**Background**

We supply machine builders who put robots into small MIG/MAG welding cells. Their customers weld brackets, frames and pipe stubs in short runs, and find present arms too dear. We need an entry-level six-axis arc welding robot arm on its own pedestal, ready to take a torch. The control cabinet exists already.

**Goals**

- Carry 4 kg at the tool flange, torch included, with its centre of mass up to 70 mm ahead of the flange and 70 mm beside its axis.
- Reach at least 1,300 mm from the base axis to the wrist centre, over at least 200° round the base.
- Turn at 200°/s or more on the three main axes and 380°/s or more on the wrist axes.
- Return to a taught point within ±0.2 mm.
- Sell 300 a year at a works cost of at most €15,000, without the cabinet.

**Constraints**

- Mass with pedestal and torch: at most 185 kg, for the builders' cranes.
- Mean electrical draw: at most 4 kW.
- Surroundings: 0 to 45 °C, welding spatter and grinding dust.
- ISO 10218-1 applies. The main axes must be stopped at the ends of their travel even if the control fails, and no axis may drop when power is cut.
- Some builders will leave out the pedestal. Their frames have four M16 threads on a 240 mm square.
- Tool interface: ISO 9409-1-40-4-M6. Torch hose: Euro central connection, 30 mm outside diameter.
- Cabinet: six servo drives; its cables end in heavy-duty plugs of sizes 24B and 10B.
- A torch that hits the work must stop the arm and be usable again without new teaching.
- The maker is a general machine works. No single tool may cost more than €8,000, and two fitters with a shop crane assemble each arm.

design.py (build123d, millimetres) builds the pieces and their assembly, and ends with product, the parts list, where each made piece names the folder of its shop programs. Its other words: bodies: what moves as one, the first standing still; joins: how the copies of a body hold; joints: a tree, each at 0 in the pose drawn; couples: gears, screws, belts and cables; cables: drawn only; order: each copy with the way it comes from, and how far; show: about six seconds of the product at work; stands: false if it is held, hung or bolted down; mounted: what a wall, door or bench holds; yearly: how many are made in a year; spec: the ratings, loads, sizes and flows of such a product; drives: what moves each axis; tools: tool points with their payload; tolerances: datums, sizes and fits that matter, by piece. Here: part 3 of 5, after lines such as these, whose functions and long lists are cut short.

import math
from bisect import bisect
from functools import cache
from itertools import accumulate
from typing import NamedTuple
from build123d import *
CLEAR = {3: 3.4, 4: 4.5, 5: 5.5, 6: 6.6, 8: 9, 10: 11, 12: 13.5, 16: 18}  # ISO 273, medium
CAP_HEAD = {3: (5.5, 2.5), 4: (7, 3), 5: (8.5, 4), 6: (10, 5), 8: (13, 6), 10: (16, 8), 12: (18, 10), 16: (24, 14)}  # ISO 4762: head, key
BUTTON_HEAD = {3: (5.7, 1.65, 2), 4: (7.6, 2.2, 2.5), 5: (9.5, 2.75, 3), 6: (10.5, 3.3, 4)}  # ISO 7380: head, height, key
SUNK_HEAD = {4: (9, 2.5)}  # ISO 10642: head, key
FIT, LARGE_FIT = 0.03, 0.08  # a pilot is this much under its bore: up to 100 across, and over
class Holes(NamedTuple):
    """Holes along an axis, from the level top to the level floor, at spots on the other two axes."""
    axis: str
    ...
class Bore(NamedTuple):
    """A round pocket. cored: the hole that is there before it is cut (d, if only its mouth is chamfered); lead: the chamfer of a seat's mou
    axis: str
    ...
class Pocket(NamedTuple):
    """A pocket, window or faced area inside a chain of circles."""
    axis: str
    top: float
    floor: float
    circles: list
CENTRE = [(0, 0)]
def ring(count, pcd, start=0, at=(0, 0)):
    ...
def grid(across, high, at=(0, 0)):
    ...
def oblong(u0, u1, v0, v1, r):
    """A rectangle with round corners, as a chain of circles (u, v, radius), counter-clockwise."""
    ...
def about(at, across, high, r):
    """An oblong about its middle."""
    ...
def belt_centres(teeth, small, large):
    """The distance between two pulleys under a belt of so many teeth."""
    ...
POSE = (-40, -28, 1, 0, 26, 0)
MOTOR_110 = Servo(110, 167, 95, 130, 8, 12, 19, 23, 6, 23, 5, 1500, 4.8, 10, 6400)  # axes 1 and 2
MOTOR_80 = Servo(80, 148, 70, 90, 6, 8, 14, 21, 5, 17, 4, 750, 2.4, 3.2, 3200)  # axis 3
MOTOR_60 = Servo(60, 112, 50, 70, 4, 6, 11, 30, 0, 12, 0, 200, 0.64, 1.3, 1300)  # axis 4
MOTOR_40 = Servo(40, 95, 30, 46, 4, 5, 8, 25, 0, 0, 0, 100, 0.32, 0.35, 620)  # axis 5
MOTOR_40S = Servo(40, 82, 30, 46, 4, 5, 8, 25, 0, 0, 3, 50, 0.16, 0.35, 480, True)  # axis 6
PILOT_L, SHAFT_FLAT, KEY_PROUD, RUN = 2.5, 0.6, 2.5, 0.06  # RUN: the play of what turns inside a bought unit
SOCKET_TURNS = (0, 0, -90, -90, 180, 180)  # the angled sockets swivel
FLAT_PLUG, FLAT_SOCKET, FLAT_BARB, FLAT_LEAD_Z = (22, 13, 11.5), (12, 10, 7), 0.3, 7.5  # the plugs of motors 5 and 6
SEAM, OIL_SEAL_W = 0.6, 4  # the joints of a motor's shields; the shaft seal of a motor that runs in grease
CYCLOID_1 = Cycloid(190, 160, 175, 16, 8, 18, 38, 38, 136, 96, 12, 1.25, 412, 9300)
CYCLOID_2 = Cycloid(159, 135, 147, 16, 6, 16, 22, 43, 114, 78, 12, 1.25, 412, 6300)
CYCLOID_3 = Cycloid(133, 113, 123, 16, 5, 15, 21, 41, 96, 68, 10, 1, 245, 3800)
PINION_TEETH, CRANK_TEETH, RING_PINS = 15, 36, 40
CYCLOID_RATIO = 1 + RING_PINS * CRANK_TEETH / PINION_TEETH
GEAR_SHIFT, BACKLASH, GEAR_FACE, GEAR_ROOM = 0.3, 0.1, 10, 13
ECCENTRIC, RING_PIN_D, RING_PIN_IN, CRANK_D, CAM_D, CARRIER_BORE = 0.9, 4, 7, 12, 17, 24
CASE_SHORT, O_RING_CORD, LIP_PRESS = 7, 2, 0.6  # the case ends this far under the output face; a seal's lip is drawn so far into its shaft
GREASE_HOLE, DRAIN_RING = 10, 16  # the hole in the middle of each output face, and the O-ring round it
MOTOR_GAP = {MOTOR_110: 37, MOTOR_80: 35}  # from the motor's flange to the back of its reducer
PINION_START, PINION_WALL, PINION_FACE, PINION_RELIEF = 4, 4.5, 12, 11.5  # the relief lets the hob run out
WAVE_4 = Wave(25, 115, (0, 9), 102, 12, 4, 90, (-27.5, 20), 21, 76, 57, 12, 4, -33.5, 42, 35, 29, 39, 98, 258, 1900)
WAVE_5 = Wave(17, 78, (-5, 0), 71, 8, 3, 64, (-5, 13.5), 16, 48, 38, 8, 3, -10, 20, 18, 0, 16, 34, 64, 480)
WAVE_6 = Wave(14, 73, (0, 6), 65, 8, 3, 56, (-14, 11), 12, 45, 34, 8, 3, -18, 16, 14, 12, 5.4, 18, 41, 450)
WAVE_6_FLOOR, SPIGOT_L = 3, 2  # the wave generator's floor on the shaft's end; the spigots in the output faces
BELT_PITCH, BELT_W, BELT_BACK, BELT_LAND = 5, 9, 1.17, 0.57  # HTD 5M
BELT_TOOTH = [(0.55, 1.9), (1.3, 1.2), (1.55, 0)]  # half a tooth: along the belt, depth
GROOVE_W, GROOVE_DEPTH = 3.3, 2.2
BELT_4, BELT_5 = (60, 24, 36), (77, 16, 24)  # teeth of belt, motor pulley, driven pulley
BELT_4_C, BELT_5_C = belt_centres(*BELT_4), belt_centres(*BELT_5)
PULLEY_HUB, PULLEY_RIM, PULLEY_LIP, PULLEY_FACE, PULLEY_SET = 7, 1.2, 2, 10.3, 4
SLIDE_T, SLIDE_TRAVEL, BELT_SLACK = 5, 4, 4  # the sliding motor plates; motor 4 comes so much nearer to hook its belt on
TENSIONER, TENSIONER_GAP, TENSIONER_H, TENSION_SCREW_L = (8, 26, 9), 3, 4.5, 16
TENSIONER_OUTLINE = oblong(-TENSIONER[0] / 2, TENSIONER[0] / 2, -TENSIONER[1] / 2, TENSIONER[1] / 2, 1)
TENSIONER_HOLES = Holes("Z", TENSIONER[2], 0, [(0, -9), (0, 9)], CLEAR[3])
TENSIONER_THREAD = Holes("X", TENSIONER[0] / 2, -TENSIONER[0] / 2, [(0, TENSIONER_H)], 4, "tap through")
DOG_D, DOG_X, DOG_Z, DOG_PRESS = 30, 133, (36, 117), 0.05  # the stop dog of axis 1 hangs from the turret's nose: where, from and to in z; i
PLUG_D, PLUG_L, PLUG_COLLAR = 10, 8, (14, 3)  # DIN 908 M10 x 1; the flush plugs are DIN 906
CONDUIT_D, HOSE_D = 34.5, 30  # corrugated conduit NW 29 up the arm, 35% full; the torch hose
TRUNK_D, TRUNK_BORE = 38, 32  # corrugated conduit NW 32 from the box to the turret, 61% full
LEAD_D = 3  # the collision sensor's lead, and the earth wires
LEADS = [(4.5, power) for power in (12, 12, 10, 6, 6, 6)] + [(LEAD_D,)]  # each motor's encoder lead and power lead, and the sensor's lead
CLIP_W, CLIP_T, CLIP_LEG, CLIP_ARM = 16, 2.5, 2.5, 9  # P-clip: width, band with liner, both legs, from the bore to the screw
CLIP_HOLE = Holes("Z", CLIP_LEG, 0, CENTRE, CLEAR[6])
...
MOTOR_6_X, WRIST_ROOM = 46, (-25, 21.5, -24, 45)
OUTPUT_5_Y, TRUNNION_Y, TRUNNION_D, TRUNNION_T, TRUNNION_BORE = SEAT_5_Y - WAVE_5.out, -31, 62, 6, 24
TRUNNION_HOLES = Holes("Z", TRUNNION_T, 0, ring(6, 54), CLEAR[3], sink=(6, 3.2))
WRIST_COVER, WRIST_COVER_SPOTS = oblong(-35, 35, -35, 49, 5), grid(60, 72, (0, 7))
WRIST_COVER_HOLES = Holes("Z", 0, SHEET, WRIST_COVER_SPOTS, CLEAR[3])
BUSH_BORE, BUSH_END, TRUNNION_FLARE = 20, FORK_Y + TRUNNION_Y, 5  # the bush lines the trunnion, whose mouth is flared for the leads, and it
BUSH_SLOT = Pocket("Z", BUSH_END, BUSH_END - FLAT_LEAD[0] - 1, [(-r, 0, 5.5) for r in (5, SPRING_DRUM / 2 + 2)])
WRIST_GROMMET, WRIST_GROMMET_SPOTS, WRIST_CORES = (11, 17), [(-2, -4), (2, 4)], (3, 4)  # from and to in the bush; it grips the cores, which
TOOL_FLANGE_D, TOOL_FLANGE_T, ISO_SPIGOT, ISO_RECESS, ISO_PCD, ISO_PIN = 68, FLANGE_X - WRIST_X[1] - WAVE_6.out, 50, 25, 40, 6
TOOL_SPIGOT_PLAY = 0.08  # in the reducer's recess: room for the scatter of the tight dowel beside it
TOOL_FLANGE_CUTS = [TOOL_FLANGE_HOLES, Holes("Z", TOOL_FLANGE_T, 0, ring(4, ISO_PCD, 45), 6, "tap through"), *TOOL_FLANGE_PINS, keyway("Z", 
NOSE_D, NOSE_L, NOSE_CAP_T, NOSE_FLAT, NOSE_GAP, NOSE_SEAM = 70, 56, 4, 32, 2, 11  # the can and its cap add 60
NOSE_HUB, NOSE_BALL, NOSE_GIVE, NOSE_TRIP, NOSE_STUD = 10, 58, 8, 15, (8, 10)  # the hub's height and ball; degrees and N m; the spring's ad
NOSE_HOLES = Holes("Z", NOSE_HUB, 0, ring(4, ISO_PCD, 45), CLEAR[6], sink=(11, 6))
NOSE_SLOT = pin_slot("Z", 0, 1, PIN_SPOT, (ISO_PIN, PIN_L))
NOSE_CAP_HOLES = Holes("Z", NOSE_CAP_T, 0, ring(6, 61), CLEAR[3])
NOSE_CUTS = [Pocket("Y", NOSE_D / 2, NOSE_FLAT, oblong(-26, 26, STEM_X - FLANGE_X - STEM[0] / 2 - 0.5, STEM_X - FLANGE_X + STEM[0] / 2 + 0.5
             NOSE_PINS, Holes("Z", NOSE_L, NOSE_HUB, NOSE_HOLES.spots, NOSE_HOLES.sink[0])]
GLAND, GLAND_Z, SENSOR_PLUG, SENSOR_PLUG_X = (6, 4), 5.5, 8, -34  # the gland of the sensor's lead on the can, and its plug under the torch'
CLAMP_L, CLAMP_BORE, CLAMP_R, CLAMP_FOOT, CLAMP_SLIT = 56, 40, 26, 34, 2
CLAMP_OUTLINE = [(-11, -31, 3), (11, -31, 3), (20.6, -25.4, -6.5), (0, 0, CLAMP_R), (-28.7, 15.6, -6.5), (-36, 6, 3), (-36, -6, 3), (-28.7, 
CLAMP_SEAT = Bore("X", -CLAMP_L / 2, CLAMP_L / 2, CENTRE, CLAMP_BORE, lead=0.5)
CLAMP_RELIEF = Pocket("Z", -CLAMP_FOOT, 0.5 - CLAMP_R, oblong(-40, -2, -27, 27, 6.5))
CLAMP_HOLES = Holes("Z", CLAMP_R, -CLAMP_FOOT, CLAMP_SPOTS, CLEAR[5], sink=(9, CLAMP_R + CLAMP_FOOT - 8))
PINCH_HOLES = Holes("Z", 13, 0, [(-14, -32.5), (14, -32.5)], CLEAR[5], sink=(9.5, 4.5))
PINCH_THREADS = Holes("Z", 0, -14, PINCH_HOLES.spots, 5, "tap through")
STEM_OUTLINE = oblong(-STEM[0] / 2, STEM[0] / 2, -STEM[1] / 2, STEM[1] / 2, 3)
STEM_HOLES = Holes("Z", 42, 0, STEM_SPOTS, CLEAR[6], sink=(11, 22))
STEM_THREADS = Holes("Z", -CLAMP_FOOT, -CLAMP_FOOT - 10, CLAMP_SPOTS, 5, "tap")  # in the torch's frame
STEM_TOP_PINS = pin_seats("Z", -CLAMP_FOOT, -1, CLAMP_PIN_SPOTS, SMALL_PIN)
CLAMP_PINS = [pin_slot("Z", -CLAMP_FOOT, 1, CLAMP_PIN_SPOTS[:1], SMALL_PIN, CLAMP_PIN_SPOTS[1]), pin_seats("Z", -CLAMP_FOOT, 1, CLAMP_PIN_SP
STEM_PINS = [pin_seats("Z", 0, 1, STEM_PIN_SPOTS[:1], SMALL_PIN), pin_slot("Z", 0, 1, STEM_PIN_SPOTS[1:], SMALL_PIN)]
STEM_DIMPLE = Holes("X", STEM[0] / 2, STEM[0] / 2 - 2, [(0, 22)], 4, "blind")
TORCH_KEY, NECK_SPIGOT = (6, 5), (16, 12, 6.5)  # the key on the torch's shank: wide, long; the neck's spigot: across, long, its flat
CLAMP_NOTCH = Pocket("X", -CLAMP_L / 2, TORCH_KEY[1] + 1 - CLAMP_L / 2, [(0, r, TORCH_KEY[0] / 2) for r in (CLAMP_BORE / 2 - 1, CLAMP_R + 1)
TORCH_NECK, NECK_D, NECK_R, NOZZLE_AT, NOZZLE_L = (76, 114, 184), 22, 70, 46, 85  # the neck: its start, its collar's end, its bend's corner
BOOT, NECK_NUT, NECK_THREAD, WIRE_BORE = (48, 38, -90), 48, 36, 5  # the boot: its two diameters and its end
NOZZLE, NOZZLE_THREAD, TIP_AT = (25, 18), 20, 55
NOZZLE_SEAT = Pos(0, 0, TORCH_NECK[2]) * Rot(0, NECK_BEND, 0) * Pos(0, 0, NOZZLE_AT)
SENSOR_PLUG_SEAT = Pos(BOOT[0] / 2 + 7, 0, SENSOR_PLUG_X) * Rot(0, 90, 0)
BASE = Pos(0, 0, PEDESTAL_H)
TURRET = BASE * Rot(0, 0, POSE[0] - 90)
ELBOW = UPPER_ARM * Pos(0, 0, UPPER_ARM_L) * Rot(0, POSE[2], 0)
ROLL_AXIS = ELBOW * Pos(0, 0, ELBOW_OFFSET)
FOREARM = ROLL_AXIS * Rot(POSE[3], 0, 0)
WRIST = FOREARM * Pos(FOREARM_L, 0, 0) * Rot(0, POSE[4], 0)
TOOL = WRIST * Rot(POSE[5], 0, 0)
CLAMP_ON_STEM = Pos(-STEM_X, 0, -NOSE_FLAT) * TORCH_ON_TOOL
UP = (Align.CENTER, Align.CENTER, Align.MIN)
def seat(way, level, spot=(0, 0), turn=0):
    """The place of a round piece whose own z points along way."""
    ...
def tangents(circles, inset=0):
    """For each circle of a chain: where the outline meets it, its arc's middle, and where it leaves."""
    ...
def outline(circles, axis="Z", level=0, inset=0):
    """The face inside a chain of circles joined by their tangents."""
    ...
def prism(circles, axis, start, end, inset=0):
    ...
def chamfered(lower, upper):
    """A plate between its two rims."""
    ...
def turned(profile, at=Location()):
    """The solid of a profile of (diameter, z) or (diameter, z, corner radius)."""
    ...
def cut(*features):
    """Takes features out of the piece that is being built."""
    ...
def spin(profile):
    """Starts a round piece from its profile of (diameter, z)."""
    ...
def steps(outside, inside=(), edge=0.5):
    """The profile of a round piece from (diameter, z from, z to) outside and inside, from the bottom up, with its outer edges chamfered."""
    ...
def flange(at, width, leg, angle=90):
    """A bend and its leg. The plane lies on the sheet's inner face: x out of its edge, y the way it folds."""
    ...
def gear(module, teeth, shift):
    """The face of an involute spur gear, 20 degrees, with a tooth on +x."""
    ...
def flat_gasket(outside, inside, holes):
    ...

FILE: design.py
def make_battery_lid():
    with BuildPart() as lid:
        with BuildSketch():
            RectangleRounded(*HATCH, 6)
        extrude(amount=HATCH_T)
        cut(HATCH_HOLES, HATCH_THREADS)
    return lid.part


def make_battery_lid_gasket():
    return flat_gasket(outline(about(CENTRE[0], *HATCH, 6)), outline(about(CENTRE[0], *HATCH_WINDOW, 6.5)), HATCH_HOLES)


def tail_flat():
    (rear, flank, front), (far, step, waist, near) = TAIL_X, TAIL_Y
    with BuildSketch() as flat:
        Polygon((rear, far), (front, far), (front, step), (flank, waist), (flank, near - BRACKET_T - BRACKET_R), (rear, near - BRACKET_T - BRACKET_R), align=None)
        fillet(flat.vertices().sort_by(Axis.Y)[:4], 6)
    return flat.sketch


def make_tail_bracket():
    with BuildPart() as bracket:
        extrude(Pos(0, 0, DECK_Z) * tail_flat(), BRACKET_T)
        flange(Plane((TAIL_X[1], TAIL_Y[3] - BRACKET_T - BRACKET_R, DECK_Z), (0, 1, 0), (-1, 0, 0)), TAIL_X[1] - TAIL_X[0], TAIL_DROP - BRACKET_T)
        cut(TAIL_HOLES, *TAIL_THREADS)
    return bracket.part


def bracket_flat():
    (rear, foot, tab_x, shelf_x, front), (bottom, flank, shelf, tab) = BRACKET_X, BRACKET_Z
    bend = BRACKET_T + BRACKET_R
    with BuildSketch() as flat:
        Polygon((rear, bottom), (foot, bottom), (front, flank), (front, shelf - bend), (tab_x, shelf - bend), (tab_x, tab - bend), (BRACKET_TAB_X, tab - bend), (rear, flank), align=None)
        fillet(flat.vertices().sort_by(Axis.Y)[:4], 6)
    return flat.sketch


def make_elbow_bracket():
    bend = BRACKET_T + BRACKET_R
    with BuildPart() as bracket:
        extrude(Plane.XZ.offset(-BRACKET_Y - BRACKET_T) * bracket_flat(), BRACKET_T)
        flange(Plane((BRACKET_TAB_X, BRACKET_Y, BRACKET_Z[3] - bend), (0, 0, 1), (1, 0, 0)), BRACKET_X[2] - BRACKET_TAB_X, BRACKET_Y - BRACKET_TAB_Y, TAB_ANGLE)
        flange(Plane((BRACKET_X[3], BRACKET_Y, BRACKET_Z[2] - bend), (0, 0, 1), (1, 0, 0)), BRACKET_X[4] - BRACKET_X[3], BRACKET_Y - BRACKET_SHELF_Y)
        cut(BRACKET_HOLES, BRACKET_POST_HOLE)
        with Locations(TAB):
            add(prism(BRACKET_EAR, "Z", BRACKET_Z[3] - BRACKET_T, BRACKET_Z[3]))
            cut(BRACKET_THREAD)
    return bracket.part


def make_guide_plate():
    with BuildPart() as plate:
        add(chamfered(*GUIDE_RIMS))
        cut(GUIDE_HOLES)
    return plate.part

def make_elbow_cover():
    with BuildPart() as cover:
        with BuildSketch():
            add([outline(COVER_4), outline(COVER_4_TAB), outline(ADAPTER_TAB)])
            with Locations(ADAPTER_AT):
                Circle(ADAPTER_BODY[0] / 2 + 0.5, mode=Mode.SUBTRACT)
            add(outline(BELT_WINDOW), mode=Mode.SUBTRACT)
            with Locations((BELT_SLACK / 2 - BELT_4_C, 0)):
                SlotCenterToCenter(SLIDE_TRAVEL + BELT_SLACK, pitch_diameter(BELT_4[1]) + 2 * PULLEY_LIP + 3, mode=Mode.SUBTRACT)
        extrude(amount=COVER_4_T)
        cut(COVER_4_HOLES, *COVER_4_THREADS)
    return cover.part


def make_belt_lid():
    with BuildPart() as lid:
        with BuildSketch():
            add(outline(BELT_LID))
            Circle(SLEEVE[0] / 2, mode=Mode.SUBTRACT)
        extrude(amount=LID_T)
        cut(BELT_LID_HOLES, SLEEVE_THREADS)
    return lid.part


def make_belt_lid_gasket():
    return flat_gasket(outline(BELT_LID), outline(BELT_WINDOW), BELT_LID_HOLES)


def slide_cuts(motor, turn):
    return [Bore("Z", 0, SLIDE_T, CENTRE, motor.pilot, motor.pilot - 2, 0.4), Holes("Z", 0, SLIDE_T, motor.holes(turn).spots, motor.screw, "tap through")]


def motor_slide(half, spots, motor, turn):
    """A motor's plate, which slides along its belt on four slots."""
    with BuildPart() as plate:
        with BuildSketch():
            RectangleRounded(2 * half[0], 2 * half[1], 3)
            with Locations(*spots):
                SlotCenterToCenter(SLIDE_TRAVEL, CLEAR[4], mode=Mode.SUBTRACT)
        extrude(amount=SLIDE_T)
        cut(*slide_cuts(motor, turn))
    return plate.part


def make_roll_motor_plate():
    return motor_slide(SLIDE_4, SLIDE_4_SPOTS, MOTOR_60, 0)


def make_bend_motor_plate():
    return motor_slide(SLIDE_5, SLIDE_5_SPOTS, MOTOR_40, MOTOR_5_TURN)


def make_fork_cover():
    with BuildPart() as cover:
        extrude(outline(FORK_COVER), FORK_COVER_T, dir=(0, 0, 1))
        cut(FORK_COVER_HOLES)
    return cover.part


def make_fork_gasket():
    return flat_gasket(outline(FORK_COVER), outline(FORK_COVER, inset=GASKET_W), FORK_COVER_HOLES)


def make_wrist_gasket():
    return flat_gasket(outline(WRIST_COVER), outline(oblong(*WRIST_ROOM, 10.5)), WRIST_COVER_HOLES)


def make_wrist_cover():
    with BuildPart() as cover:
        extrude(outline(WRIST_COVER), SHEET, dir=(0, 0, 1))
        cut(WRIST_COVER_HOLES)
    return cover.part


def make_battery_board():
    with BuildPart() as board:
        with BuildSketch():
            Rectangle(*BOARD)
        extrude(amount=BOARD_T)
        cut(BOARD_HOLES)
    return board.part


# ------------------------------------------------------------------ turned pieces
def pitch_diameter(teeth):
    return teeth * BELT_PITCH / math.pi


def pinion_profile(motor, module):
    """z = 0 is the motor's flange; the bore's floor bears on the shaft's end."""
    hub, start = motor.shaft + 2 * PINION_WALL, MOTOR_GAP[motor]
    tip, neck, end = module * (PINION_TEETH + 2 + 2 * GEAR_SHIFT), module * (PINION_TEETH - 3 + 2 * GEAR_SHIFT), start + PINION_FACE
    bore, hole = motor.shaft + 0.02, CLEAR[motor.end_screw]
    return [(bore + 1, PINION_START), (hub - 1, PINION_START), (hub, PINION_START + 0.5), (hub, start - PINION_RELIEF - 4), (tip, start - PINION_RELIEF),
            (neck, start - PINION_RELIEF), (neck, start), (tip, start), (tip, end - 0.4), (tip - 0.8, end), (hole, end), (hole, motor.reach), (bore, motor.reach), (bore, PINION_START + 0.5)]


def key_slot(motor):
    return Pocket("X", motor.shaft / 2 + PINION_WALL, motor.shaft / 2 - 2, [(0, z, motor.key / 2) for z in (0, motor.reach - 1.5 - motor.key / 2)])


def pinion(motor, module):
    with BuildPart() as piece:
        spin(pinion_profile(motor, module))
        with BuildSketch(Plane.XY.offset(MOTOR_GAP[motor])):
            Circle(module * PINION_TEETH)
            add(gear(module, PINION_TEETH, GEAR_SHIFT), mode=Mode.SUBTRACT)
        extrude(amount=PINION_FACE, mode=Mode.SUBTRACT)
        cut(key_slot(motor))
    return piece.part


def make_main_pinion():
    return pinion(MOTOR_110, CYCLOID_1.module)


def make_elbow_pinion():
    return pinion(MOTOR_80, CYCLOID_3.module)


def belt_grooves(teeth, top, floor):
    """The grooves of an HTD 5M pulley."""
    od = pitch_diameter(teeth) - 2 * BELT_LAND
    return [Pocket("Z", top, floor, [(*a, GROOVE_W / 2), (*b, GROOVE_W / 2)]) for a, b in zip(ring(teeth, od - 2 * GROOVE_DEPTH + GROOVE_W), ring(teeth, od + 2 * GROOVE_W))]


DOG_PROFILE = steps([(DOG_D + DOG_PRESS, 0, DOG_Z[1] - DOG_Z[0])], edge=1.5)
SPACER_PROFILE = steps([(SPACER_D, 0, SPACER_L)], [(CLEAR[5], 0, SPACER_L)], 0.3)
POST_PROFILE = steps([(POST_D, 0, POST_L)], edge=1)
PULLEY_4_PROFILE = steps([(pitch_diameter(BELT_4[2]) - 2 * BELT_LAND, PULLEY_4[0], 0), (WAVE_4.hub + 6, 0, PULLEY_4[1])],
                         [(WAVE_4.hub + 1, PULLEY_4[0], PULLEY_4_HOLES.top), (WAVE_4.bore, PULLEY_4_HOLES.top, 0), (WAVE_4.hub, 0, PULLEY_4[1])], 0.3)
PULLEY_5_PROFILE = steps([(pitch_diameter(BELT_5[2]) - 2 * BELT_LAND, *PULLEY_5)], [(WAVE_5.hub, PULLEY_5[0], PULLEY_5_HOLES.top), (8, PULLEY_5_HOLES.top, 0), (WAVE_5.hub, 0, PULLEY_5[1])], 0.3)
SLEEVE_PROFILE = steps([(SLEEVE_FLANGE[0], -SLEEVE_FLANGE[1], 0), (SLEEVE[0] - 0.3, 0, SLEEVE_L)], [(SLEEVE[1], -SLEEVE_FLANGE[1], SLEEVE_L)], 0.8)
HUB_PROFILE = steps([(WAVE_4.recess - FIT, -SPIGOT_L, 0), (HUB_D, 0, HUB_L)], [(CABLE_BORE, -SPIGOT_L, HUB_WEB), (HUB_ROOM, HUB_WEB, HUB_L)])
SEAL_RING_PROFILE = steps([(SEAL_RING_D - LARGE_FIT, -SEAL_RING_L, 0)], [(SEAL[1] - 6, -SEAL_RING_L, -SEAL[2]), (SEAL[1], -SEAL[2], 0)])
RING_PROFILE = steps([(RING_PILOT - LARGE_FIT, -4.5, 0), (RING_D, 0, RING_T)], [(SEAL_RING_D, -4.5, 0), (ROOT_FLANGE_D + 2, 0, RING_T)], 0.8)
ROOT_PROFILE = steps([(HUB_ROOM - FIT, -3, 0), (ROOT_FLANGE_D, 0, ROOT_FLANGE_T), (NECK_BORE - FIT, ROOT_FLANGE_T, ROOT_FLANGE_T + 6)], [(HUB_ROOM - 4, -3, 0), (CABLE_BORE, 0, ROOT_FLANGE_T + 6)])
JOURNAL_D, JOURNAL = BEARING[0] + 0.015, (TRUNNION_Y - BEARING_Y, TRUNNION_Y - BEARING_Y + BEARING[2])  # m5
TRUNNION_PROFILE = (steps([(TRUNNION_D - FIT, 0, TRUNNION_T), (BEARING[0] + 3, TRUNNION_T, JOURNAL[0]), (JOURNAL_D, *JOURNAL)], [(TRUNNION_BORE, 0, JOURNAL[1])], 0.4)[:-2]
                    + [(TRUNNION_BORE, TRUNNION_FLARE), (TRUNNION_BORE + 2 * TRUNNION_FLARE, 0)])
BUSH_PROFILE = steps([(TRUNNION_BORE + 0.08, TRUNNION_FLARE, JOURNAL[1]), (SPRING_DRUM, JOURNAL[1], BUSH_END)], [(BUSH_BORE - 2, TRUNNION_FLARE, WRIST_GROMMET[0]), (BUSH_BORE, WRIST_GROMMET[0], BUSH_END)])
TOOL_FLANGE_PROFILE = steps([(WAVE_6.recess - TOOL_SPIGOT_PLAY, -SPIGOT_L, 0), (TOOL_FLANGE_D, 0, TOOL_FLANGE_T - 4), (ISO_SPIGOT - FIT, TOOL_FLANGE_T - 4, TOOL_FLANGE_T)],
                            [(0, -SPIGOT_L, TOOL_FLANGE_T - 6), (ISO_RECESS, TOOL_FLANGE_T - 6, TOOL_FLANGE_T)], 0.4)  # ISO 9409-1-40-4-M6; its floor shuts reducer 6
NOSE_CAP_PROFILE = steps([(NOSE_D, 0, NOSE_CAP_T)], [(NOSE_STUD[0] + 0.5, 0, NOSE_CAP_T)])


def make_stop_dog():
    with BuildPart() as dog:
        spin(DOG_PROFILE)
    return dog.part


def make_spacer():
    with BuildPart() as spacer:
        spin(SPACER_PROFILE)
    return spacer.part


def make_hose_post():
    with BuildPart() as post:
        spin(POST_PROFILE)
        cut(*POST_THREADS)
    return post.part


def make_roll_pulley():
    with BuildPart() as pulley:
        spin(PULLEY_4_PROFILE)
        cut(*belt_grooves(BELT_4[2], PULLEY_4[0], 0), PULLEY_4_HOLES)
    return pulley.part


def make_bend_pulley():
    with BuildPart() as pulley:
        spin(PULLEY_5_PROFILE)
        cut(*belt_grooves(BELT_5[2], *PULLEY_5), PULLEY_5_HOLES)
    return pulley.part


def make_cable_sleeve():
    with BuildPart() as sleeve:
        spin(SLEEVE_PROFILE)
        cut(SLEEVE_HOLES)
    return sleeve.part


def make_output_hub():
    with BuildPart() as hub:
        spin(HUB_PROFILE)
        cut(HUB_HOLES, HUB_THREADS, *HUB_PINS)
    return hub.part


def make_seal_ring():
    with BuildPart() as seal_ring:
        spin(SEAL_RING_PROFILE)
        cut(SEAL_RING_THREADS)
    return seal_ring.part


def make_front_ring():
    with BuildPart() as front_ring:
        spin(RING_PROFILE)
        cut(RING_HOLES, RING_SEAL_HOLES, RING_KEYWAY)
    return front_ring.part


def make_forearm_flange():
    with BuildPart() as root:
        spin(ROOT_PROFILE)
        cut(ROOT_HOLES, NECK_HOLES, ROOT_PINS, ROOT_KEYWAY)
    return root.part


def make_trunnion():
    with BuildPart() as trunnion:
        spin(TRUNNION_PROFILE)
        cut(TRUNNION_HOLES)
    return trunnion.part


def make_trunnion_bush():
    with BuildPart() as bush:
        spin(BUSH_PROFILE)
        cut(BUSH_SLOT)
    return bush.part


def make_tool_flange():
    with BuildPart() as tool_flange:
        spin(TOOL_FLANGE_PROFILE)
        cut(*TOOL_FLANGE_CUTS)
    return tool_flange.part


def make_flange_cap():
    with BuildPart() as cap:
        spin(NOSE_CAP_PROFILE)
        cut(NOSE_CAP_HOLES)
    return cap.part


# ------------------------------------------------------------------ milled pieces
def make_tensioner():
    with BuildPart() as block:
        extrude(outline(TENSIONER_OUTLINE), TENSIONER[2], dir=(0, 0, 1))
        cut(TENSIONER_HOLES, TENSIONER_THREAD)
    return block.part


def make_torch_stem():
    with BuildPart() as stem:
        extrude(outline(STEM_OUTLINE), STEM_HOLES.top, dir=(0, 0, 1))
        split(bisect_by=Plane(CLAMP_ON_STEM * Pos(0, 0, -CLAMP_FOOT)), keep=Keep.BOTTOM)
        cut(STEM_HOLES, *STEM_PINS, STEM_DIMPLE)
        with Locations(CLAMP_ON_STEM):
            cut(STEM_THREADS, STEM_TOP_PINS)
    return stem.part


def make_torch_clamp():
    with BuildPart() as clamp:
        extrude(outline(CLAMP_OUTLINE, "X", -CLAMP_L / 2), CLAMP_L, dir=(1, 0, 0))
        cut(CLAMP_SEAT, CLAMP_NOTCH, CLAMP_RELIEF, CLAMP_HOLES, *CLAMP_PINS, PINCH_HOLES, PINCH_THREADS)
        Box(CLAMP_L, 2 * CLAMP_R, CLAMP_SLIT, align=(Align.CENTER, Align.MAX, Align.CENTER), mode=Mode.SUBTRACT)
    return clamp.part


# ------------------------------------------------------------------ bought: servo motors
def round_part(outside, inside=(), edge=0.2):
    with BuildPart() as part:
        spin(steps(outside, inside, edge))
    return part.part


def make_motor_housing(m):
    journal, wide, front, rear, disc, encoder = m.inside()
    notch, room, seat_d = m.pcd / 2 / math.sqrt(2) - CAP_HEAD[m.screw][0] / 2 - 0.5, 0.8 * m.frame, 2 * journal + 2
    with BuildPart() as housing:
        with BuildSketch():
            RectangleRounded(m.frame, m.frame, 0.1 * m.frame)
        extrude(amount=-m.flange)
        with BuildSketch(Plane.XY.offset(-m.flange)) as ribs:
            Rectangle(m.frame, 2 * notch)
            Rectangle(2 * notch, m.frame)
            fillet(ribs.vertices(), 0.025 * m.frame)
        extrude(amount=m.flange - m.length)
        chamfer(housing.faces().sort_by(Axis.Z)[0].edges(), 0.015 * m.frame)
        for level in (-2 * m.flange, encoder + wide):
            with BuildSketch(Plane.XY.offset(level)):
                Rectangle(2 * m.frame, 2 * m.frame)
                offset(ribs.sketch_local, -SEAM, mode=Mode.SUBTRACT)
            extrude(amount=2 * SEAM, mode=Mode.SUBTRACT)
        Cylinder((m.pilot - FIT) / 2, PILOT_L, align=UP)
        add(turned(steps([(room, 2 - m.length, rear - wide), (seat_d, rear - wide, rear), (room, rear, front), (seat_d, front, front + wide), (1.6 * journal if m.key else journal + 1, front + wide, PILOT_L)], edge=0)), mode=Mode.SUBTRACT)
        if m.key:
            add(turned(steps([(m.pilot + 7, -0.75 * O_RING_CORD, 0)], [(m.pilot + 1.4, -0.75 * O_RING_CORD, 0)], 0)), mode=Mode.SUBTRACT)
        cut(m.holes())
    return housing.part


def make_motor_stator(m):
    journal, wide, front, rear, disc, encoder = m.inside()
    return round_part([(0.8 * m.frame, rear + 1, front - 1)], [(0.47 * m.frame, rear + 1, front - 1)])


def make_motor_bearing(m):
    journal, wide = m.inside()[:2]
    return round_part([(2 * journal + 2, 0, wide)], [(journal, 0, wide)])


def make_motor_seal(m):  # DIN 3760 A
    journal, back = m.inside()[0], PILOT_L - OIL_SEAL_W
    return round_part([(1.6 * journal, back, PILOT_L)], [(journal + 3, back, back + 1), (journal - LIP_PRESS, back + 1, back + 2.5), (1.6 * journal - 3, back + 2.5, PILOT_L)])


def make_motor_brake(m):
    journal, wide, front, rear, disc, encoder = m.inside()
    return round_part([(0.8 * m.frame, encoder, rear - wide)], [(journal + 1, encoder, disc - 1.2), (0.63 * m.frame, disc - 1.2, disc + 1.2), (journal + 1, disc + 1.2, rear - wide)])


def make_motor_encoder(m):
    journal, encoder = m.inside()[0], m.inside()[-1]
    return round_part([(0.7 * m.frame, 2 - m.length, encoder)], [(0, 2 - m.length, 5 - m.length), (journal + 0.5, 5 - m.length, encoder)])


def make_motor_rotor(m):
    journal, wide, front, rear, disc, encoder = m.inside()
    d = journal - RUN
    with BuildPart() as rotor:
        spin(steps([(d, 6 - m.length, disc - 1), (0.6 * m.frame, disc - 1, disc + 1), (d, disc + 1, rear + RUN), (journal + 3, rear + RUN, rear + 3), (0.45 * m.frame, rear + 3, front - 3),
                    (journal + 3, front - 3, front - RUN), (d, front - RUN, PILOT_L), (m.shaft, PILOT_L, m.reach)], edge=0.2))
        if m.key:  # DIN 6885 A
            add(prism([(0, z, m.key / 2 - 0.01) for z in (7 + m.key / 2, m.reach - 2 - m.key / 2)], "X", m.shaft / 2 - 2, m.shaft / 2 + KEY_PROUD))
        else:
            with Locations((m.shaft / 2 - SHAFT_FLAT, 0, 5)):
                Box(m.shaft, m.shaft, m.reach, align=(Align.MIN, Align.CENTER, Align.MIN), mode=Mode.SUBTRACT)
        if m.end_screw:
            cut(m.end_thread())
    return rotor.part


def plug_seat(d):
    """Where the plug sits on an angled socket with the thread d, or on a flat one."""
    return seat("+X", 1.4 * d, (0, 0.65 * d + 1)) if d else Location()


def make_socket(d):
    with BuildPart() as socket:
        Box(1.1 * d, 1.1 * d, 0.1 * d, align=UP)
        add(turned([(0, 0), (1.04 * d, 0), (1.04 * d, 1.17 * d + 1, 0.2 * d), (0, 1.17 * d + 1)]))
        add(turned(steps([(0.8 * d, -1.4 * d, -0.8 * d), (d, -0.8 * d, 0)], edge=0.03 * d), plug_seat(d)))
    return socket.part


def make_plug(d):
    return round_part([(1.25 * d, -0.5 * d, 0.2 * d), (d, 0.2 * d, 0.75 * d), (0.75 * d, 0.75 * d, d)], [(d, -0.5 * d, 0), (0, 0, d)], 0.03 * d)


@cache
def make_flat_socket():
    long, wide, high = FLAT_SOCKET
    with BuildPart() as socket:
        with BuildSketch(Plane.YZ):
            Polygon((0, 0), (wide / 2, 0), (wide / 2, high - 2), (wide / 2 + FLAT_BARB, high - 2), (wide / 2 - FLAT_BARB, high), (0, high), align=None)
            mirror(about=Plane.YZ)
        extrude(amount=long / 2, both=True)
    return socket.part


def make_flat_plug():
    with BuildPart() as plug:
        Box(*FLAT_PLUG, align=UP)
        chamfer(plug.faces().sort_by(Axis.Z)[-1].edges(), 0.8)
        add(make_flat_socket(), mode=Mode.SUBTRACT)
    return plug.part


def make_parting_socket():
    (back, nose), d = PARTING_SOCKET, PARTING_THREADS.d
    with BuildPart() as socket:
        spin(steps([(d - 3, back, -8), (d, -8, 1), (0.8 * PARTING_M, 1, nose - 7), (PARTING_M, nose - 7, nose)], edge=0.4))
        hexagon(PARTING_HEX, 0, 4)
    return socket.part


# ------------------------------------------------------------------ bought: cycloidal reducers
def make_cycloid_case(c):
    (low, high), end, pins = c.room(), c.out - CASE_SHORT, c.body - 2 * RING_PIN_IN
    with BuildPart() as case:
        spin(steps([(c.body - LARGE_FIT, -c.back, -6.4), (c.body - 1.5 * O_RING_CORD, -6.4, -3.6), (c.body - LARGE_FIT, -3.6, 0), (c.od, 0, c.flange), (c.body, c.flange, end)],
                   [(c.out_d + 4, -c.back, low - 7), (c.out_d + 8, low - 7, low - 1), (c.out_d + 1, low - 1, low), (pins, low, high), (c.out_d + 1, high, high + 1),
                    (c.out_d + 8, high + 1, end - 5), (c.out_d + 10, end - 5, end)], 0.2))
        with Locations((0, 0, low)), PolarLocations(pins / 2, RING_PINS):
            Cylinder(RING_PIN_D / 2, high - low, align=UP)
        cut(c.holes())
    return case.part


def make_cycloid_bearing(c):
    return round_part([(c.out_d + 8, 0, 6)], [(c.out_d - 10, 0, 6)])


def make_cycloid_seal(c):
    return round_part([(c.out_d + 10, 0, 5)], [(c.out_d + 5, 0, 3.5), (c.out_d - 2 * LIP_PRESS, 3.5, 5)])


def make_cycloid_carrier(c):
    (low, high), d, race = c.room(), c.out_d - LARGE_FIT, c.out_d - 10 - RUN
    with BuildPart() as carrier:
        spin(steps([(d, low - 8, low - 7 - RUN), (race, low - 7 - RUN, low - 1 + RUN), (d, low - 1 + RUN, low)], [(CARRIER_BORE, low - 8, low)], 0.2))
        spin(steps([(d, high, high + 1 - RUN), (race, high + 1 - RUN, high + 7 + RUN), (d, high + 7 + RUN, c.out)], edge=0.2))
        with Locations((0, 0, low)), PolarLocations(c.out_pcd / 2, 3):
            Cylinder(0.8 * c.out_screw, high - low, align=UP)
        cut(c.threads(), c.pin_seat(), Bore("Z", low - 8, high + 9, c.cranks(), CRANK_D + RUN), Holes("Z", c.out, high, CENTRE, GREASE_HOLE))
    return carrier.part


def make_cycloid_crank(c):
    low, high = c.room()
    with BuildPart() as crank:
        extrude(Pos(0, 0, 1 - c.back) * gear(c.module, CRANK_TEETH, -GEAR_SHIFT), GEAR_FACE, dir=(0, 0, 1))
        with Locations((0, 0, 1 - c.back)):
            Cylinder(CRANK_D / 2, high + 7 + c.back, align=UP)
        with Locations((ECCENTRIC, 0, low + RUN), (-ECCENTRIC, 0, (low + high) / 2)):
            Cylinder(CAM_D / 2, (high - low) / 2 - RUN, align=UP)
    return crank.part


def make_cycloid_disc(c, side):
    """A disc of one lobe less than there are pins; side is its eccentric's."""
    (low, high), pins, throw, count = c.room(), c.body / 2 - RING_PIN_IN, side * ECCENTRIC, 8 * (RING_PINS - 1)
    rim = []
    for t in (math.tau * k / count for k in range(count)):
        ray, lobe = Vector(math.cos(t), math.sin(t)), Vector(math.cos(RING_PINS * t), math.sin(RING_PINS * t))
        rim.append(ray * pins - lobe * throw - (ray * pins - lobe * throw * RING_PINS).normalized() * (RING_PIN_D / 2 + 0.25))
    with BuildPart() as disc:
        with BuildSketch(Plane.XY.offset((low + RUN if side > 0 else (low + high) / 2) + RUN)):
            with BuildLine():
                Spline(rim, periodic=True)
            make_face()
            Circle(CARRIER_BORE / 2, mode=Mode.SUBTRACT)
            with PolarLocations(c.out_pcd / 2, 3):
                Circle(0.8 * c.out_screw + ECCENTRIC + 0.5, mode=Mode.SUBTRACT)
            with Locations(*c.cranks()):
                Circle((CAM_D + RUN) / 2, mode=Mode.SUBTRACT)
        extrude(amount=(high - low) / 2 - 3 * RUN, dir=(0, 0, 1))
    return disc.part


# ------------------------------------------------------------------ bought: strain wave reducers
def make_wave_housing(w, holes):
    (start, end), (cup, floor) = w.span, w.cup
    outside = [(w.body - FIT, start, w.flange[0])] * (start < w.flange[0]) + [(w.od, *w.flange), (w.body - FIT, w.flange[1], end)]
    with BuildPart() as housing:
        spin(steps(outside, [(w.shaft + RUN, start, start + 2), (cup + 0.3, start + 2, start + 8), (cup + 5, start + 8, floor), (w.out_d + 0.4, floor, floor + 1), (w.out_d + 8, floor + 1, end - 1), (w.out_d + 0.4, end - 1, end)], 0.15))
        cut(holes)
    return housing.part


def make_wave_bearing(w):
    return round_part([(w.out_d + 8, w.cup[1] + 1, w.span[1] - 1)], [(w.out_d - 4, w.cup[1] + 1, w.span[1] - 1)])


def make_wave_flexspline(w):
    (start, end), (cup, floor), d = w.span, w.cup, w.out_d - FIT
    with BuildPart() as flexspline:
        spin(steps([(cup, start + 2.5, floor + RUN), (d, floor + RUN, floor + 1 - RUN), (w.out_d - 4 - RUN, floor + 1 - RUN, end - 1 + RUN), (d, end - 1 + RUN, w.out)],
                   [(cup - 1.6, start + 2.5, floor), (w.bore, floor, w.out - SPIGOT_L - 0.5), (w.recess, w.out - SPIGOT_L - 0.5, w.out)], 0.15))
        cut(w.threads(), w.pin_seat())
    return flexspline.part


def wave_generator(w, end, inside):
    start, cup = w.span[0], w.cup[0]
    return steps([(w.hub - FIT, w.end, start - RUN), (w.shaft, start - RUN, start + 2 + RUN), (cup - 1.8, start + 2 + RUN, start + 8), (w.shaft, start + 8, end)], inside, 0.15)


def make_wave_generator(w, threads):
    end = w.cup[1] - 1
    with BuildPart() as generator:
        spin(wave_generator(w, end, [(w.bore, w.end, end)]))
        cut(threads)
    return generator.part


def make_flange_generator():
    shaft_end, d = MOTOR_6_X + MOTOR_40S.reach - WRIST_X[1], MOTOR_40S.shaft + 0.02
    with BuildPart() as generator:
        spin(wave_generator(WAVE_6, shaft_end + WAVE_6_FLOOR, [(d, WAVE_6.end, shaft_end), (CLEAR[3], shaft_end, shaft_end + WAVE_6_FLOOR)]))
        with Locations((d / 2 - SHAFT_FLAT, 0, WAVE_6.end + 1)):  # the flat that drives it
            Box(1, 5, shaft_end - WAVE_6.end - 1, align=(Align.MIN, Align.CENTER, Align.MIN))
    return generator.part


# ------------------------------------------------------------------ bought: belts and motor pulleys
def make_belt(belt):
    """The motor pulley is at the origin, the driven one on +x."""
    teeth, r1, r2, centres = belt[0], pitch_diameter(belt[1]) / 2, pitch_diameter(belt[2]) / 2, belt_centres(*belt)
    lean, path = math.asin((r2 - r1) / centres), [(0, 0, r1), (centres, 0, r2)]
    wrap, run, spots = r1 * (math.pi / 2 - lean), centres * math.cos(lean), []
    for s in (BELT_PITCH * k for k in range(teeth // 2 + 1)):
        share = min(max((s - wrap) / run, 0), 1)
        t, r = math.pi - min(s, wrap) / r1 - max(s - wrap - run, 0) / r2, r1 + share * (r2 - r1) - BELT_LAND
        spots += [Location((share * centres + r * math.cos(t), side * r * math.sin(t), 0), side * math.degrees(t)) for side in (1, -1)[:1 + (0 < s < teeth * BELT_PITCH / 2)]]
    with BuildPart() as band:
        with BuildSketch():
            add(outline(path, inset=-BELT_BACK))
            add(outline(path, inset=BELT_LAND), mode=Mode.SUBTRACT)
            with Locations(*spots):
                Polygon((0.4, 0), *[(-deep, along) for along, deep in BELT_TOOTH[::-1]], *[(-deep, -along) for along, deep in BELT_TOOTH], align=None)
        extrude(amount=BELT_W / 2, both=True)
    return band.part


def pulley_thread(teeth, motor):
    return Holes("X", pitch_diameter(teeth) / 3, motor.shaft / 2 - 1, [(0, PULLEY_HUB / 2)], PULLEY_SET, "tap through")


def make_motor_pulley(teeth, motor):
    pd, low = pitch_diameter(teeth), PULLEY_HUB + PULLEY_RIM
    high = low + PULLEY_FACE
    with BuildPart() as pulley:
        spin(steps([(2 * pd / 3, 0, PULLEY_HUB), (pd + 2 * PULLEY_LIP, PULLEY_HUB, low), (pd - 2 * BELT_LAND, low, high), (pd + 2 * PULLEY_LIP, high, high + PULLEY_RIM)], [(motor.shaft + 0.02, 0, high + PULLEY_RIM)], 0.2))
        cut(*belt_grooves(teeth, low, high), pulley_thread(teeth, motor))
    return pulley.part


# ------------------------------------------------------------------ bought: torch
def neck_spigot(play):
    """Its flat gives the neck's bend one way only."""
    (d, long, flat), mouth = NECK_SPIGOT, CLAMP_L / 2 + 22
    return turned(steps([(d - play, mouth - long, mouth + 1)], edge=0)).split(Plane.YZ.offset(flat - play / 2), Keep.BOTTOM)

def make_torch_body():
    rear, front, (wide, long) = -CLAMP_L / 2, CLAMP_L / 2, TORCH_KEY
    with BuildPart() as torch:
        spin([(HOSE_D, BOOT[2]), (BOOT[1], BOOT[2]), (BOOT[0] - 4, BOOT[2] + 4), (BOOT[0] - 2, rear - 26), (BOOT[0] + 2, rear - 24), (BOOT[0] + 2, rear), (CLAMP_BORE - FIT, rear), (CLAMP_BORE - FIT, front + 2),
              (NECK_THREAD, front + 2), (NECK_THREAD, front + 22), (WIRE_BORE, front + 22), (WIRE_BORE, BOOT[2] + 12), (HOSE_D, BOOT[2] + 12)])
        with Locations((-CLAMP_BORE / 2 - 1, 0, rear)):
            Box(6, wide - FIT, long, align=UP)
        add(turned(steps([(SENSOR_PLUG, -8, 0)], edge=0.2), SENSOR_PLUG_SEAT))
        add(neck_spigot(0), mode=Mode.SUBTRACT)
    return torch.part


def make_neck_nut():
    start, front = TORCH_NECK[0], CLAMP_L / 2
    with BuildPart() as nut:
        spin(steps([(NECK_NUT, front + 3, start - 8), (NECK_NUT - 8, start - 8, start)], [(NECK_THREAD, front + 3, front + 26), (NECK_D + 4.3, front + 26, start)], 1))
        with Locations((0, 0, front + 24)), PolarLocations(NECK_NUT / 2 + 2, 8):
            Cylinder(5, start - front - 32, align=UP, mode=Mode.SUBTRACT)
    return nut.part


def make_torch_neck():
    (collar, corner), front = TORCH_NECK[1:], CLAMP_L / 2
    with BuildPart() as neck:
        with BuildLine(Plane.XZ):
            path = FilletPolyline((0, collar - 1), (0, corner), (NOZZLE_SEAT.position.X, NOZZLE_SEAT.position.Z), radius=NECK_R)
        with BuildSketch(Plane.XY.offset(collar - 1)):
            Circle(NECK_D / 2)
            Circle(WIRE_BORE / 2, mode=Mode.SUBTRACT)
        sweep(path=path)
        spin(steps([(NECK_THREAD - 3, front + 22, front + 26), (NECK_D + 4, front + 26, collar)], edge=0.5))
        add(neck_spigot(FIT))
        cut(Holes("Z", collar, front, CENTRE, WIRE_BORE))
        add(turned(steps([(NOZZLE_THREAD, 0, 15), (12, 15, TIP_AT)], [(WIRE_BORE, 0, TIP_AT - 9), (6, TIP_AT - 9, TIP_AT)], 0), NOZZLE_SEAT))
    return neck.part


def make_nozzle():
    with BuildPart() as nozzle:
        spin([(NOZZLE_THREAD, 0), (NOZZLE[0], 0), (NOZZLE[0], 5), (NOZZLE[0] - 1.2, 6), (NOZZLE[0], 7), (NOZZLE[0], 0.55 * NOZZLE_L),
              (NOZZLE[1], NOZZLE_L), (NOZZLE[1] - 3, NOZZLE_L), (NOZZLE_THREAD, 0.55 * NOZZLE_L)])
    return nozzle.part


def make_contact_tip():
    return round_part([(6, -8, 0), (8, 0, NOZZLE_L - TIP_AT - 2)], [(1.2, -8, NOZZLE_L - TIP_AT - 2)])


def make_hose_adapter():  # the ways for gas, current and control inside it are not drawn
    (flange_d, flange_t), (d, long), (nose, pitch, start, end) = ADAPTER_FLANGE, ADAPTER_BODY, ADAPTER_THREAD
    with BuildPart() as adapter:
        spin(steps([(8, -long - 8, -long), (d, -long, 0), (flange_d, 0, flange_t), (nose + 3, flange_t, start), (nose, start, end)], [(WIRE_BORE, -long - 8, end)]))
        with Locations(*[(*spot, -long - 6) for spot in ADAPTER_PINS]):
            Cylinder(3, 7, align=UP)
        cut(ADAPTER_HOLES)
    return adapter.part


def make_hose_plug():
    nose, pitch, start, end = ADAPTER_THREAD
    return round_part([(nose + 13, start + 1, end + 14), (HOSE_D + 10, end + 14, HOSE_PLUG_L - 24), (HOSE_D + 6, HOSE_PLUG_L - 24, HOSE_PLUG_L)],
                      [(nose, start + 1, end), (WIRE_BORE, end, HOSE_PLUG_L - 12), (HOSE_D, HOSE_PLUG_L - 12, HOSE_PLUG_L)], 1)


def sensor_ball(play, top):
    """The ball on which the can tilts, from the tool flange's face up to a level."""
    return Solid.make_sphere((NOSE_BALL - play) / 2).moved(Pos(0, 0, NOSE_HUB / 2)) & Solid.make_cylinder(NOSE_BALL, top)


def make_sensor_hub():
    with BuildPart() as hub:
        add(sensor_ball(RUN, NOSE_HUB))
        spin(steps([(ISO_RECESS - FIT, -4, 1)]))
        cut(NOSE_HOLES, NOSE_SLOT)
    return hub.part


def make_sensor():
    roof = NOSE_HUB / 2 + NOSE_BALL / 2 * math.sin(math.asin(NOSE_HUB / NOSE_BALL) + math.radians(NOSE_GIVE))
    with BuildPart() as can:
        spin(steps([(NOSE_D, NOSE_GAP, NOSE_SEAM), (NOSE_D - 1.6, NOSE_SEAM, NOSE_SEAM + 0.6), (NOSE_D, NOSE_SEAM + 0.6, NOSE_L), (NOSE_STUD[0], NOSE_L, NOSE_L + NOSE_STUD[1])], edge=0.3))
        add(sensor_ball(0, roof), mode=Mode.SUBTRACT)
        cut(*NOSE_CUTS)
        add(turned(steps([(GLAND[0], -1, GLAND[1])]), seat("+Y", NOSE_D / 2, (0, GLAND_Z))))
    return can.part


# ------------------------------------------------------------------ bought: fittings
def make_buffer(d, hole):
    with BuildPart() as buffer:
        spin(steps([(d, 0, hole.top)], edge=round(d / 17)))
        cut(hole)
    return buffer.part


def clip_axis(bore):
    """Where a P-clip's bore lies from its screw: across, up."""
    return CLIP_ARM + bore / 2, bore / 2 + CLIP_T + 0.1


def make_clip(bore):
    """The screw is at the origin, and the conduit runs along y."""
    with BuildPart() as clip:
        with BuildSketch(Plane.XZ):
            with Locations((-CLIP_W / 2, 0)):
                Rectangle(clip_axis(bore)[0] + CLIP_W / 2, CLIP_LEG, align=Align.MIN)
            with Locations(clip_axis(bore)):
                Circle(bore / 2 + CLIP_T)
                Circle(bore / 2, mode=Mode.SUBTRACT)
        extrude(amount=CLIP_W / 2, both=True)
        cut(CLIP_HOLE)
    return clip.part


def make_lead_clamp():
    wide, start, end, high = LEAD_CLAMP
    with BuildPart() as clamp:
        extrude(outline(oblong(-wide / 2, wide / 2, start, end, 1)), high, dir=(0, 0, 1))
        cut(LEAD_CLAMP_HOLE, *(Holes("X", -wide / 2, wide / 2, [spot], d) for spot, d in zip(LEAD_CLAMP_SPOTS, LEADS[5])))
    return clamp.part


def make_tie(circles):
    """A cable tie drawn round a chain of circles, with its head at the first."""
    with BuildPart() as tie:
        with BuildSketch():
            add(outline(circles, inset=-TIE_T))
            with Locations(tangents(circles, -TIE_T)[0][1]):
                Rectangle(TIE_W, TIE_W)
            add(outline(circles), mode=Mode.SUBTRACT)
        extrude(amount=TIE_W / 2, both=True)
    return tie.part


def make_earth_socket():
    with BuildPart() as socket:
        with BuildSketch():
            RectangleRounded(EARTH_FLANGE, EARTH_FLANGE, 4)
        extrude(amount=EARTH_FLANGE_T)
        spin(steps([(STUD_D, EARTH_BACK - 9, EARTH_BACK), (EARTH_BODY, EARTH_BACK, 17)], [(0, EARTH_BACK - 9, 5), (6, 5, 17)], 0.8))
        cut(EARTH_HOLES)
    return socket.part


def make_earth_lug():  # DIN 46237
    barrel, start, end = LUG_BARREL
    with BuildPart() as lug:
        extrude(outline([(0, 0, STUD_D), (-start - 2, 0, barrel / 2)]), LUG_T, dir=(0, 0, 1))
        add(turned(steps([(barrel, start, end)], [(0, start, end - 5), (LEAD_D, end - 5, end)], 0), seat("-X", 0, (0, barrel / 2 + 0.1))))
        cut(Holes("Z", LUG_T, 0, CENTRE, STUD_D + 0.3))
    return lug.part


def bar_ways():
    return [BAR_PITCH * (k - (BAR_WAYS - 1) / 2) for k in range(BAR_WAYS)]


def make_earth_bar():  # its terminal screws are drawn as one with it
    with BuildPart() as bar:
        Box(*BAR, align=UP)
        with Locations(*[(0, v, BAR[2]) for v in bar_ways()]):
            Cylinder(3, 3, align=UP)
        with Locations(*[(0, v, BAR[2] + 3) for v in bar_ways()]):
            Box(6, 1, 2.4, mode=Mode.SUBTRACT)
        cut(BAR_HOLES, Holes("X", -BAR[0] / 2, BAR[0] / 2, [(v, BAR_WAY_Z) for v in bar_ways()], 4))
    return bar.part


def make_grommet():
    with BuildPart() as grommet:
        spin(steps([(SLEEVE[1] + 1.6, -GROMMET_L, 0), (SLEEVE[0], 0, 2)]))
        cut(*(Holes("Z", 2, -GROMMET_L, [spot], d) for spot, d in zip(GROMMET_SPOTS, LEADS[4] + LEADS[5][::-1])))
    return grommet.part


def make_wrist_grommet():
    with BuildPart() as grommet:
        spin(steps([(BUSH_BORE + 1.6, *WRIST_GROMMET)], edge=1))
        cut(*(Holes("Z", *WRIST_GROMMET, [spot], d) for spot, d in zip(WRIST_GROMMET_SPOTS, WRIST_CORES)))
    return grommet.part


def connector_holes(long):
    return Holes("Z", CONNECTOR_FLANGE, 0, grid(long - 10, CONNECTOR_PITCH), CLEAR[4])


def make_connector(long, contacts):
    """contacts: their pitch and their number, along and across."""
    with BuildPart() as connector:
        with BuildSketch():
            RectangleRounded(long, CONNECTOR_W, 4)
        extrude(amount=CONNECTOR_FLANGE)
        with BuildSketch():
            RectangleRounded(long - 20, CONNECTOR_W - 2, 5)
        extrude(amount=CONNECTOR_H)
        with BuildSketch():
            RectangleRounded(long - 34, CONNECTOR_PITCH + 2, 4)
        extrude(amount=-CONNECTOR_BACK)
        with BuildSketch(Plane.XY.offset(CONNECTOR_H)):
            RectangleRounded(long - 26, CONNECTOR_W - 8, 3)
            with GridLocations(*contacts):
                Circle(contacts[1] / 5, mode=Mode.SUBTRACT)
        extrude(amount=-10, mode=Mode.SUBTRACT)
        cut(connector_holes(long))
    return connector.part


def make_connector_seal(long):
    across, high = long / 2, CONNECTOR_W / 2
    return flat_gasket(outline(oblong(-across, across, -high, high, 4)), outline(oblong(14 - across, across - 14, 4.5 - high, high - 4.5, 3)), connector_holes(long))


def make_conduit_fitting():
    with BuildPart() as fitting:
        with BuildSketch():
            RectangleRounded(FITTING_FLANGE[0], FITTING_FLANGE[0], 5)
            Circle(TRUNK_BORE / 2, mode=Mode.SUBTRACT)
        extrude(amount=FITTING_FLANGE[1])
        spin(steps([(TRUNK_D + 8, 1, FITTING_L)], [(TRUNK_BORE, 1, 10), (TRUNK_D, 10, FITTING_L)], 0.8))
        cut(FITTING_HOLES)
    return fitting.part


def make_cell_holder():
    with BuildPart() as holder:
        Box(*HOLDER, align=UP)
        cut(Bore("X", -CELL[1] / 2, CELL[1] / 2, CELL_SPOTS, CELL[0]), Bore("Z", HOLDER[2], HOLDER_FLOOR, HOLDER_HOLES.spots, 7), HOLDER_HOLES)
    return holder.part


def make_cell():
    return round_part([(CELL[0], 0, CELL[1] - 1.5), (5, CELL[1] - 1.5, CELL[1])])


def make_shaft_seal():  # DIN 3760 A
    shaft, od, wide = SEAL
    return round_part([(od, 0, wide)], [(od - 4, 0, 4), (shaft + 8, 4, wide - 3), (shaft - 2 * LIP_PRESS, wide - 3, wide)])


def make_inner_ring():  # the balls are drawn as a ridge on it
    bore, od, wide = BEARING
    return round_part([(bore + 3, 0, 2), (od - 3 - RUN, 2, wide - 2), (bore + 3, wide - 2, wide)], [(bore, 0, wide)])


def make_outer_ring():
    bore, od, wide = BEARING
    lip = bore + 3 + RUN  # its two seals
    return round_part([(od, 0, wide)], [(lip, 0, 1), (od - 5, 1, 2 - RUN), (od - 3, 2 - RUN, wide - 2 + RUN), (od - 5, wide - 2 + RUN, wide - 1), (lip, wide - 1, wide)])


def make_o_ring(bore):
    with BuildPart() as o_ring:
        Torus((bore + O_RING_CORD) / 2, O_RING_CORD / 2)
    return o_ring.part


# ------------------------------------------------------------------ bought: screws, nuts and pins
def hexagon(across, level, high, mode=Mode.ADD):
    with BuildSketch(Plane.XY.offset(level)) as section:
        RegularPolygon(across / 2, 6, major_radius=False)
    extrude(section.sketch, high, mode=mode)


@cache
def make_screw(standard, d, length):
    shank = [(0, -length), (0.76 * d, -length), (d, 0.12 * d - length), (d, 0)]
    with BuildPart() as screw:
        if standard == "ISO4762":
            head, key = CAP_HEAD[d]
            spin(shank + [(head, 0), (head, 0.9 * d), (head - 0.2 * d, d), (0, d)])
            hexagon(key, d, -0.55 * d, Mode.SUBTRACT)
        elif standard == "ISO7380":
            head, high, key = BUTTON_HEAD[d]
            spin(shank + [(head, 0), (head, 0.15 * high), (0.9 * head, 0.42 * high), (0.7 * head, 0.8 * high), (1.25 * key, high), (0, high)])
            hexagon(key, high, -0.6 * high, Mode.SUBTRACT)
        elif standard == "ISO10642":
            head, key = SUNK_HEAD[d]
            spin(shank[:3] + [(d, (d - head) / 2), (head, 0), (0, 0)])
            hexagon(key, 0, -0.45 * d, Mode.SUBTRACT)
        elif standard == "ISO4017":
            spin(shank + [(0, 0)])
            hexagon(CAP_HEAD[d][0], 0, 0.7 * d)
        else:
            spin(shank + [(0, 0)])
            hexagon(d / 2, 0, -0.4 * length, Mode.SUBTRACT)
    return screw.part


def make_grease_plug():  # DIN 908
    with BuildPart() as plug:
        spin(steps([(PLUG_D, -PLUG_L, 0), (PLUG_COLLAR[0], 0, PLUG_COLLAR[1])]))
        hexagon(5, PLUG_COLLAR[1], -5, Mode.SUBTRACT)
    return plug.part


def make_flush_plug():  # DIN 906; its taper is not drawn
    with BuildPart() as plug:
        spin(steps([(PLUG_D, -PLUG_L, 0)]))
        hexagon(5, 0, -4, Mode.SUBTRACT)
    return plug.part


def make_nut(d, across, high):  # ISO 4032, ISO 4035
    with BuildPart() as nut:
        hexagon(across, 0, high)
        Cylinder(d / 2, high, align=UP, mode=Mode.SUBTRACT)
    return nut.part


def make_washer(bore, od, thick):
    return round_part([(od, 0, thick)], [(bore, 0, thick)], 0)


def make_dowel(d, length):  # ISO 2338
    return round_part([(d, 0, length)], edge=d / 10)


# ------------------------------------------------------------------ where every copy sits, on which body, and in what order it goes in
PLACES, BODIES, SCREWS, PRESSED = {}, {"base": []}, {}, []
LINKS = ("base", "turret", "upper arm", "elbow", "forearm", "wrist", "tool")
MOTORS = (("Main motor", MOTOR_110), ("Main motor", MOTOR_110), ("Elbow motor", MOTOR_80), ("Roll motor", MOTOR_60), ("Bend motor", MOTOR_40), ("Flange motor", MOTOR_40S))
MOTOR_LINKS = ("turret", "turret", "elbow", "elbow", "forearm", "wrist")
CYCLOIDS = (("Base reducer", CYCLOID_1), ("Shoulder reducer", CYCLOID_2), ("Elbow reducer", CYCLOID_3))
CARRIER_LINKS, CARRIER_SENSE = ("base", "upper arm", "upper arm"), (1, 1, -1)
CARRIER_TURNS = (POSE[0] - 180, POSE[1] - 30, -POSE[2] - 30)
CASES = (TURRET * seat("-Z", SEAT_1_Z), TURRET * seat("+Y", SEAT_2_Y, SHOULDER[0]), ELBOW * seat("+Y", SEAT_3_Y))
CARRIERS = [case * Rot(0, 0, turn) for case, turn in zip(CASES, CARRIER_TURNS)]
COVER_4_SEAT = ROLL_AXIS * seat("+X", BARREL_X[0] - COVER_4_T)
FLANGES = (TURRET * seat("-Z", DECK_Z), TURRET * seat("+Y", MOTOR_2_Y, SHOULDER[0]), ELBOW * seat("+Y", MOTOR_3_Y),
           COVER_4_SEAT * Pos(-BELT_4_C, 0, -SLIDE_T), FOREARM * seat("+Y", MOTOR_5_Y, (MOTOR_5_X, 0)), WRIST * seat("+X", MOTOR_6_X))
STATORS = [flange * Rot(0, 0, turn) for flange, turn in zip(FLANGES, (90, 180, 90, 0, MOTOR_5_TURN, 0))]
ROTORS = [flange * Rot(0, 0, CYCLOID_RATIO * turn % 360) for flange, turn in zip(FLANGES, CARRIER_TURNS + (0, 0, 0))]
SOCKETS = [[stator * seat("+Y", m.frame / 2, spot, turn) for spot in m.sockets()] for stator, (name, m), turn in zip(STATORS, MOTORS, SOCKET_TURNS)]
PLUGS = [[socket * plug_seat(m.plug) for socket in pair] for pair, (name, m) in zip(SOCKETS, MOTORS)]
WAVE_SEATS = (ROLL_AXIS * seat("+X", SEAT_4_X), FOREARM * seat("-Y", SEAT_5_Y, WRIST_AXIS[0]), WRIST * seat("+X", WRIST_X[1]))
OUTPUTS = (FOREARM * seat("+X", SEAT_4_X), WRIST * seat("-Y", SEAT_5_Y), TOOL * seat("+X", WRIST_X[1]))
INPUT_5 = WAVE_SEATS[1] * Rot(0, 0, 180 / BELT_5[2] * (BELT_5[0] % 2))
PULLEY_SEATS = (WAVE_SEATS[0] * Pos(0, 0, WAVE_4.end), INPUT_5 * Pos(0, 0, WAVE_5.end))
BELT_SEATS = (FLANGES[3] * Pos(0, 0, BELT_4_X - BARREL_X[0] + COVER_4_T + SLIDE_T), FLANGES[4] * Pos(0, 0, BELT_5_Y - MOTOR_5_Y))
TENSIONERS = (COVER_4_SEAT * seat("-Z", 0, TENSIONER_4_AT), FOREARM * seat("+Y", MOTOR_5_Y, (TENSIONER_5_X, 0)))
COLUMN_SEAT, ACCESS_SEAT = Pos(0, 0, FOOT_PLATE_T), BASE * seat("-Y", -COLUMN / 2, (0, ACCESS_Z))
ANCHOR_SEATS = [BASE * Pos(*spot, ANCHOR_SINKS.floor) for spot in ANCHOR_SPOTS]
ACCESS_PLATE_SEAT = ACCESS_SEAT * Pos(0, 0, ACCESS_T)
EARTH_SEAT = ACCESS_PLATE_SEAT * Pos(0, 0, ACCESS_PLATE_T)
LID_SEAT, BOARD_SEAT, BAR_SEAT = (BASE * seat("+Y", *at) for at in ((BOX_RIM + GASKET_T, (0, BOX_MID)), (BOX_BOSS_Y, BOARD_AT), (BOX_BOSS_Y, BAR_AT)))
HATCH_SEAT = BASE * seat("+X", HATCH_X + GASKET_T, HATCH_AT)
HOLDER_SEAT = HATCH_SEAT * seat("-Z", 0, turn=90)
POWER_SEAT, SIGNAL_SEAT = (LID_SEAT * Pos(0, BOX_MID - level, LID_T + GASKET_T) for long, level in CONNECTORS)
FITTING_SEAT, BELT_LID_SEAT = BASE * seat("-Z", FITTING_Z, FITTING_AT), COVER_4_SEAT * Pos(0, 0, -GASKET_T - LID_T)
GROMMET_SEAT, LEAD_CLAMP_SEAT = BELT_LID_SEAT * seat("-Z", -SLEEVE_FLANGE[1]), FOREARM * seat("-Y", CHEEK_Y, LEAD_CLAMP_AT)
PARTINGS = [COVER_4_SEAT * seat("-Z", 0, PARTING_THREADS.spots[n]) for n in (0, 1, 3, 2)]  # encoder and power of motor 5, and of motor 6
PARTING_PLUGS = [at * Pos(0, 0, PARTING_SOCKET[1]) for at in PARTINGS]
STUD_SEATS = (BASE * seat("+Y", COLUMN / 2, STUD_AT, 180), BASE * seat("-Y", COLUMN / 2 - COLUMN_T, STUD_AT), EARTH_SEAT * seat("-Z", EARTH_BACK))  # in the box, in the column, on the socket
LUG_PLACES, PAD_SEAT = [at * Pos(0, 0, TOOTHED_WASHER[2]) for at in STUD_SEATS], ELBOW * seat("-X", PAD_X, PAD_AT[0])
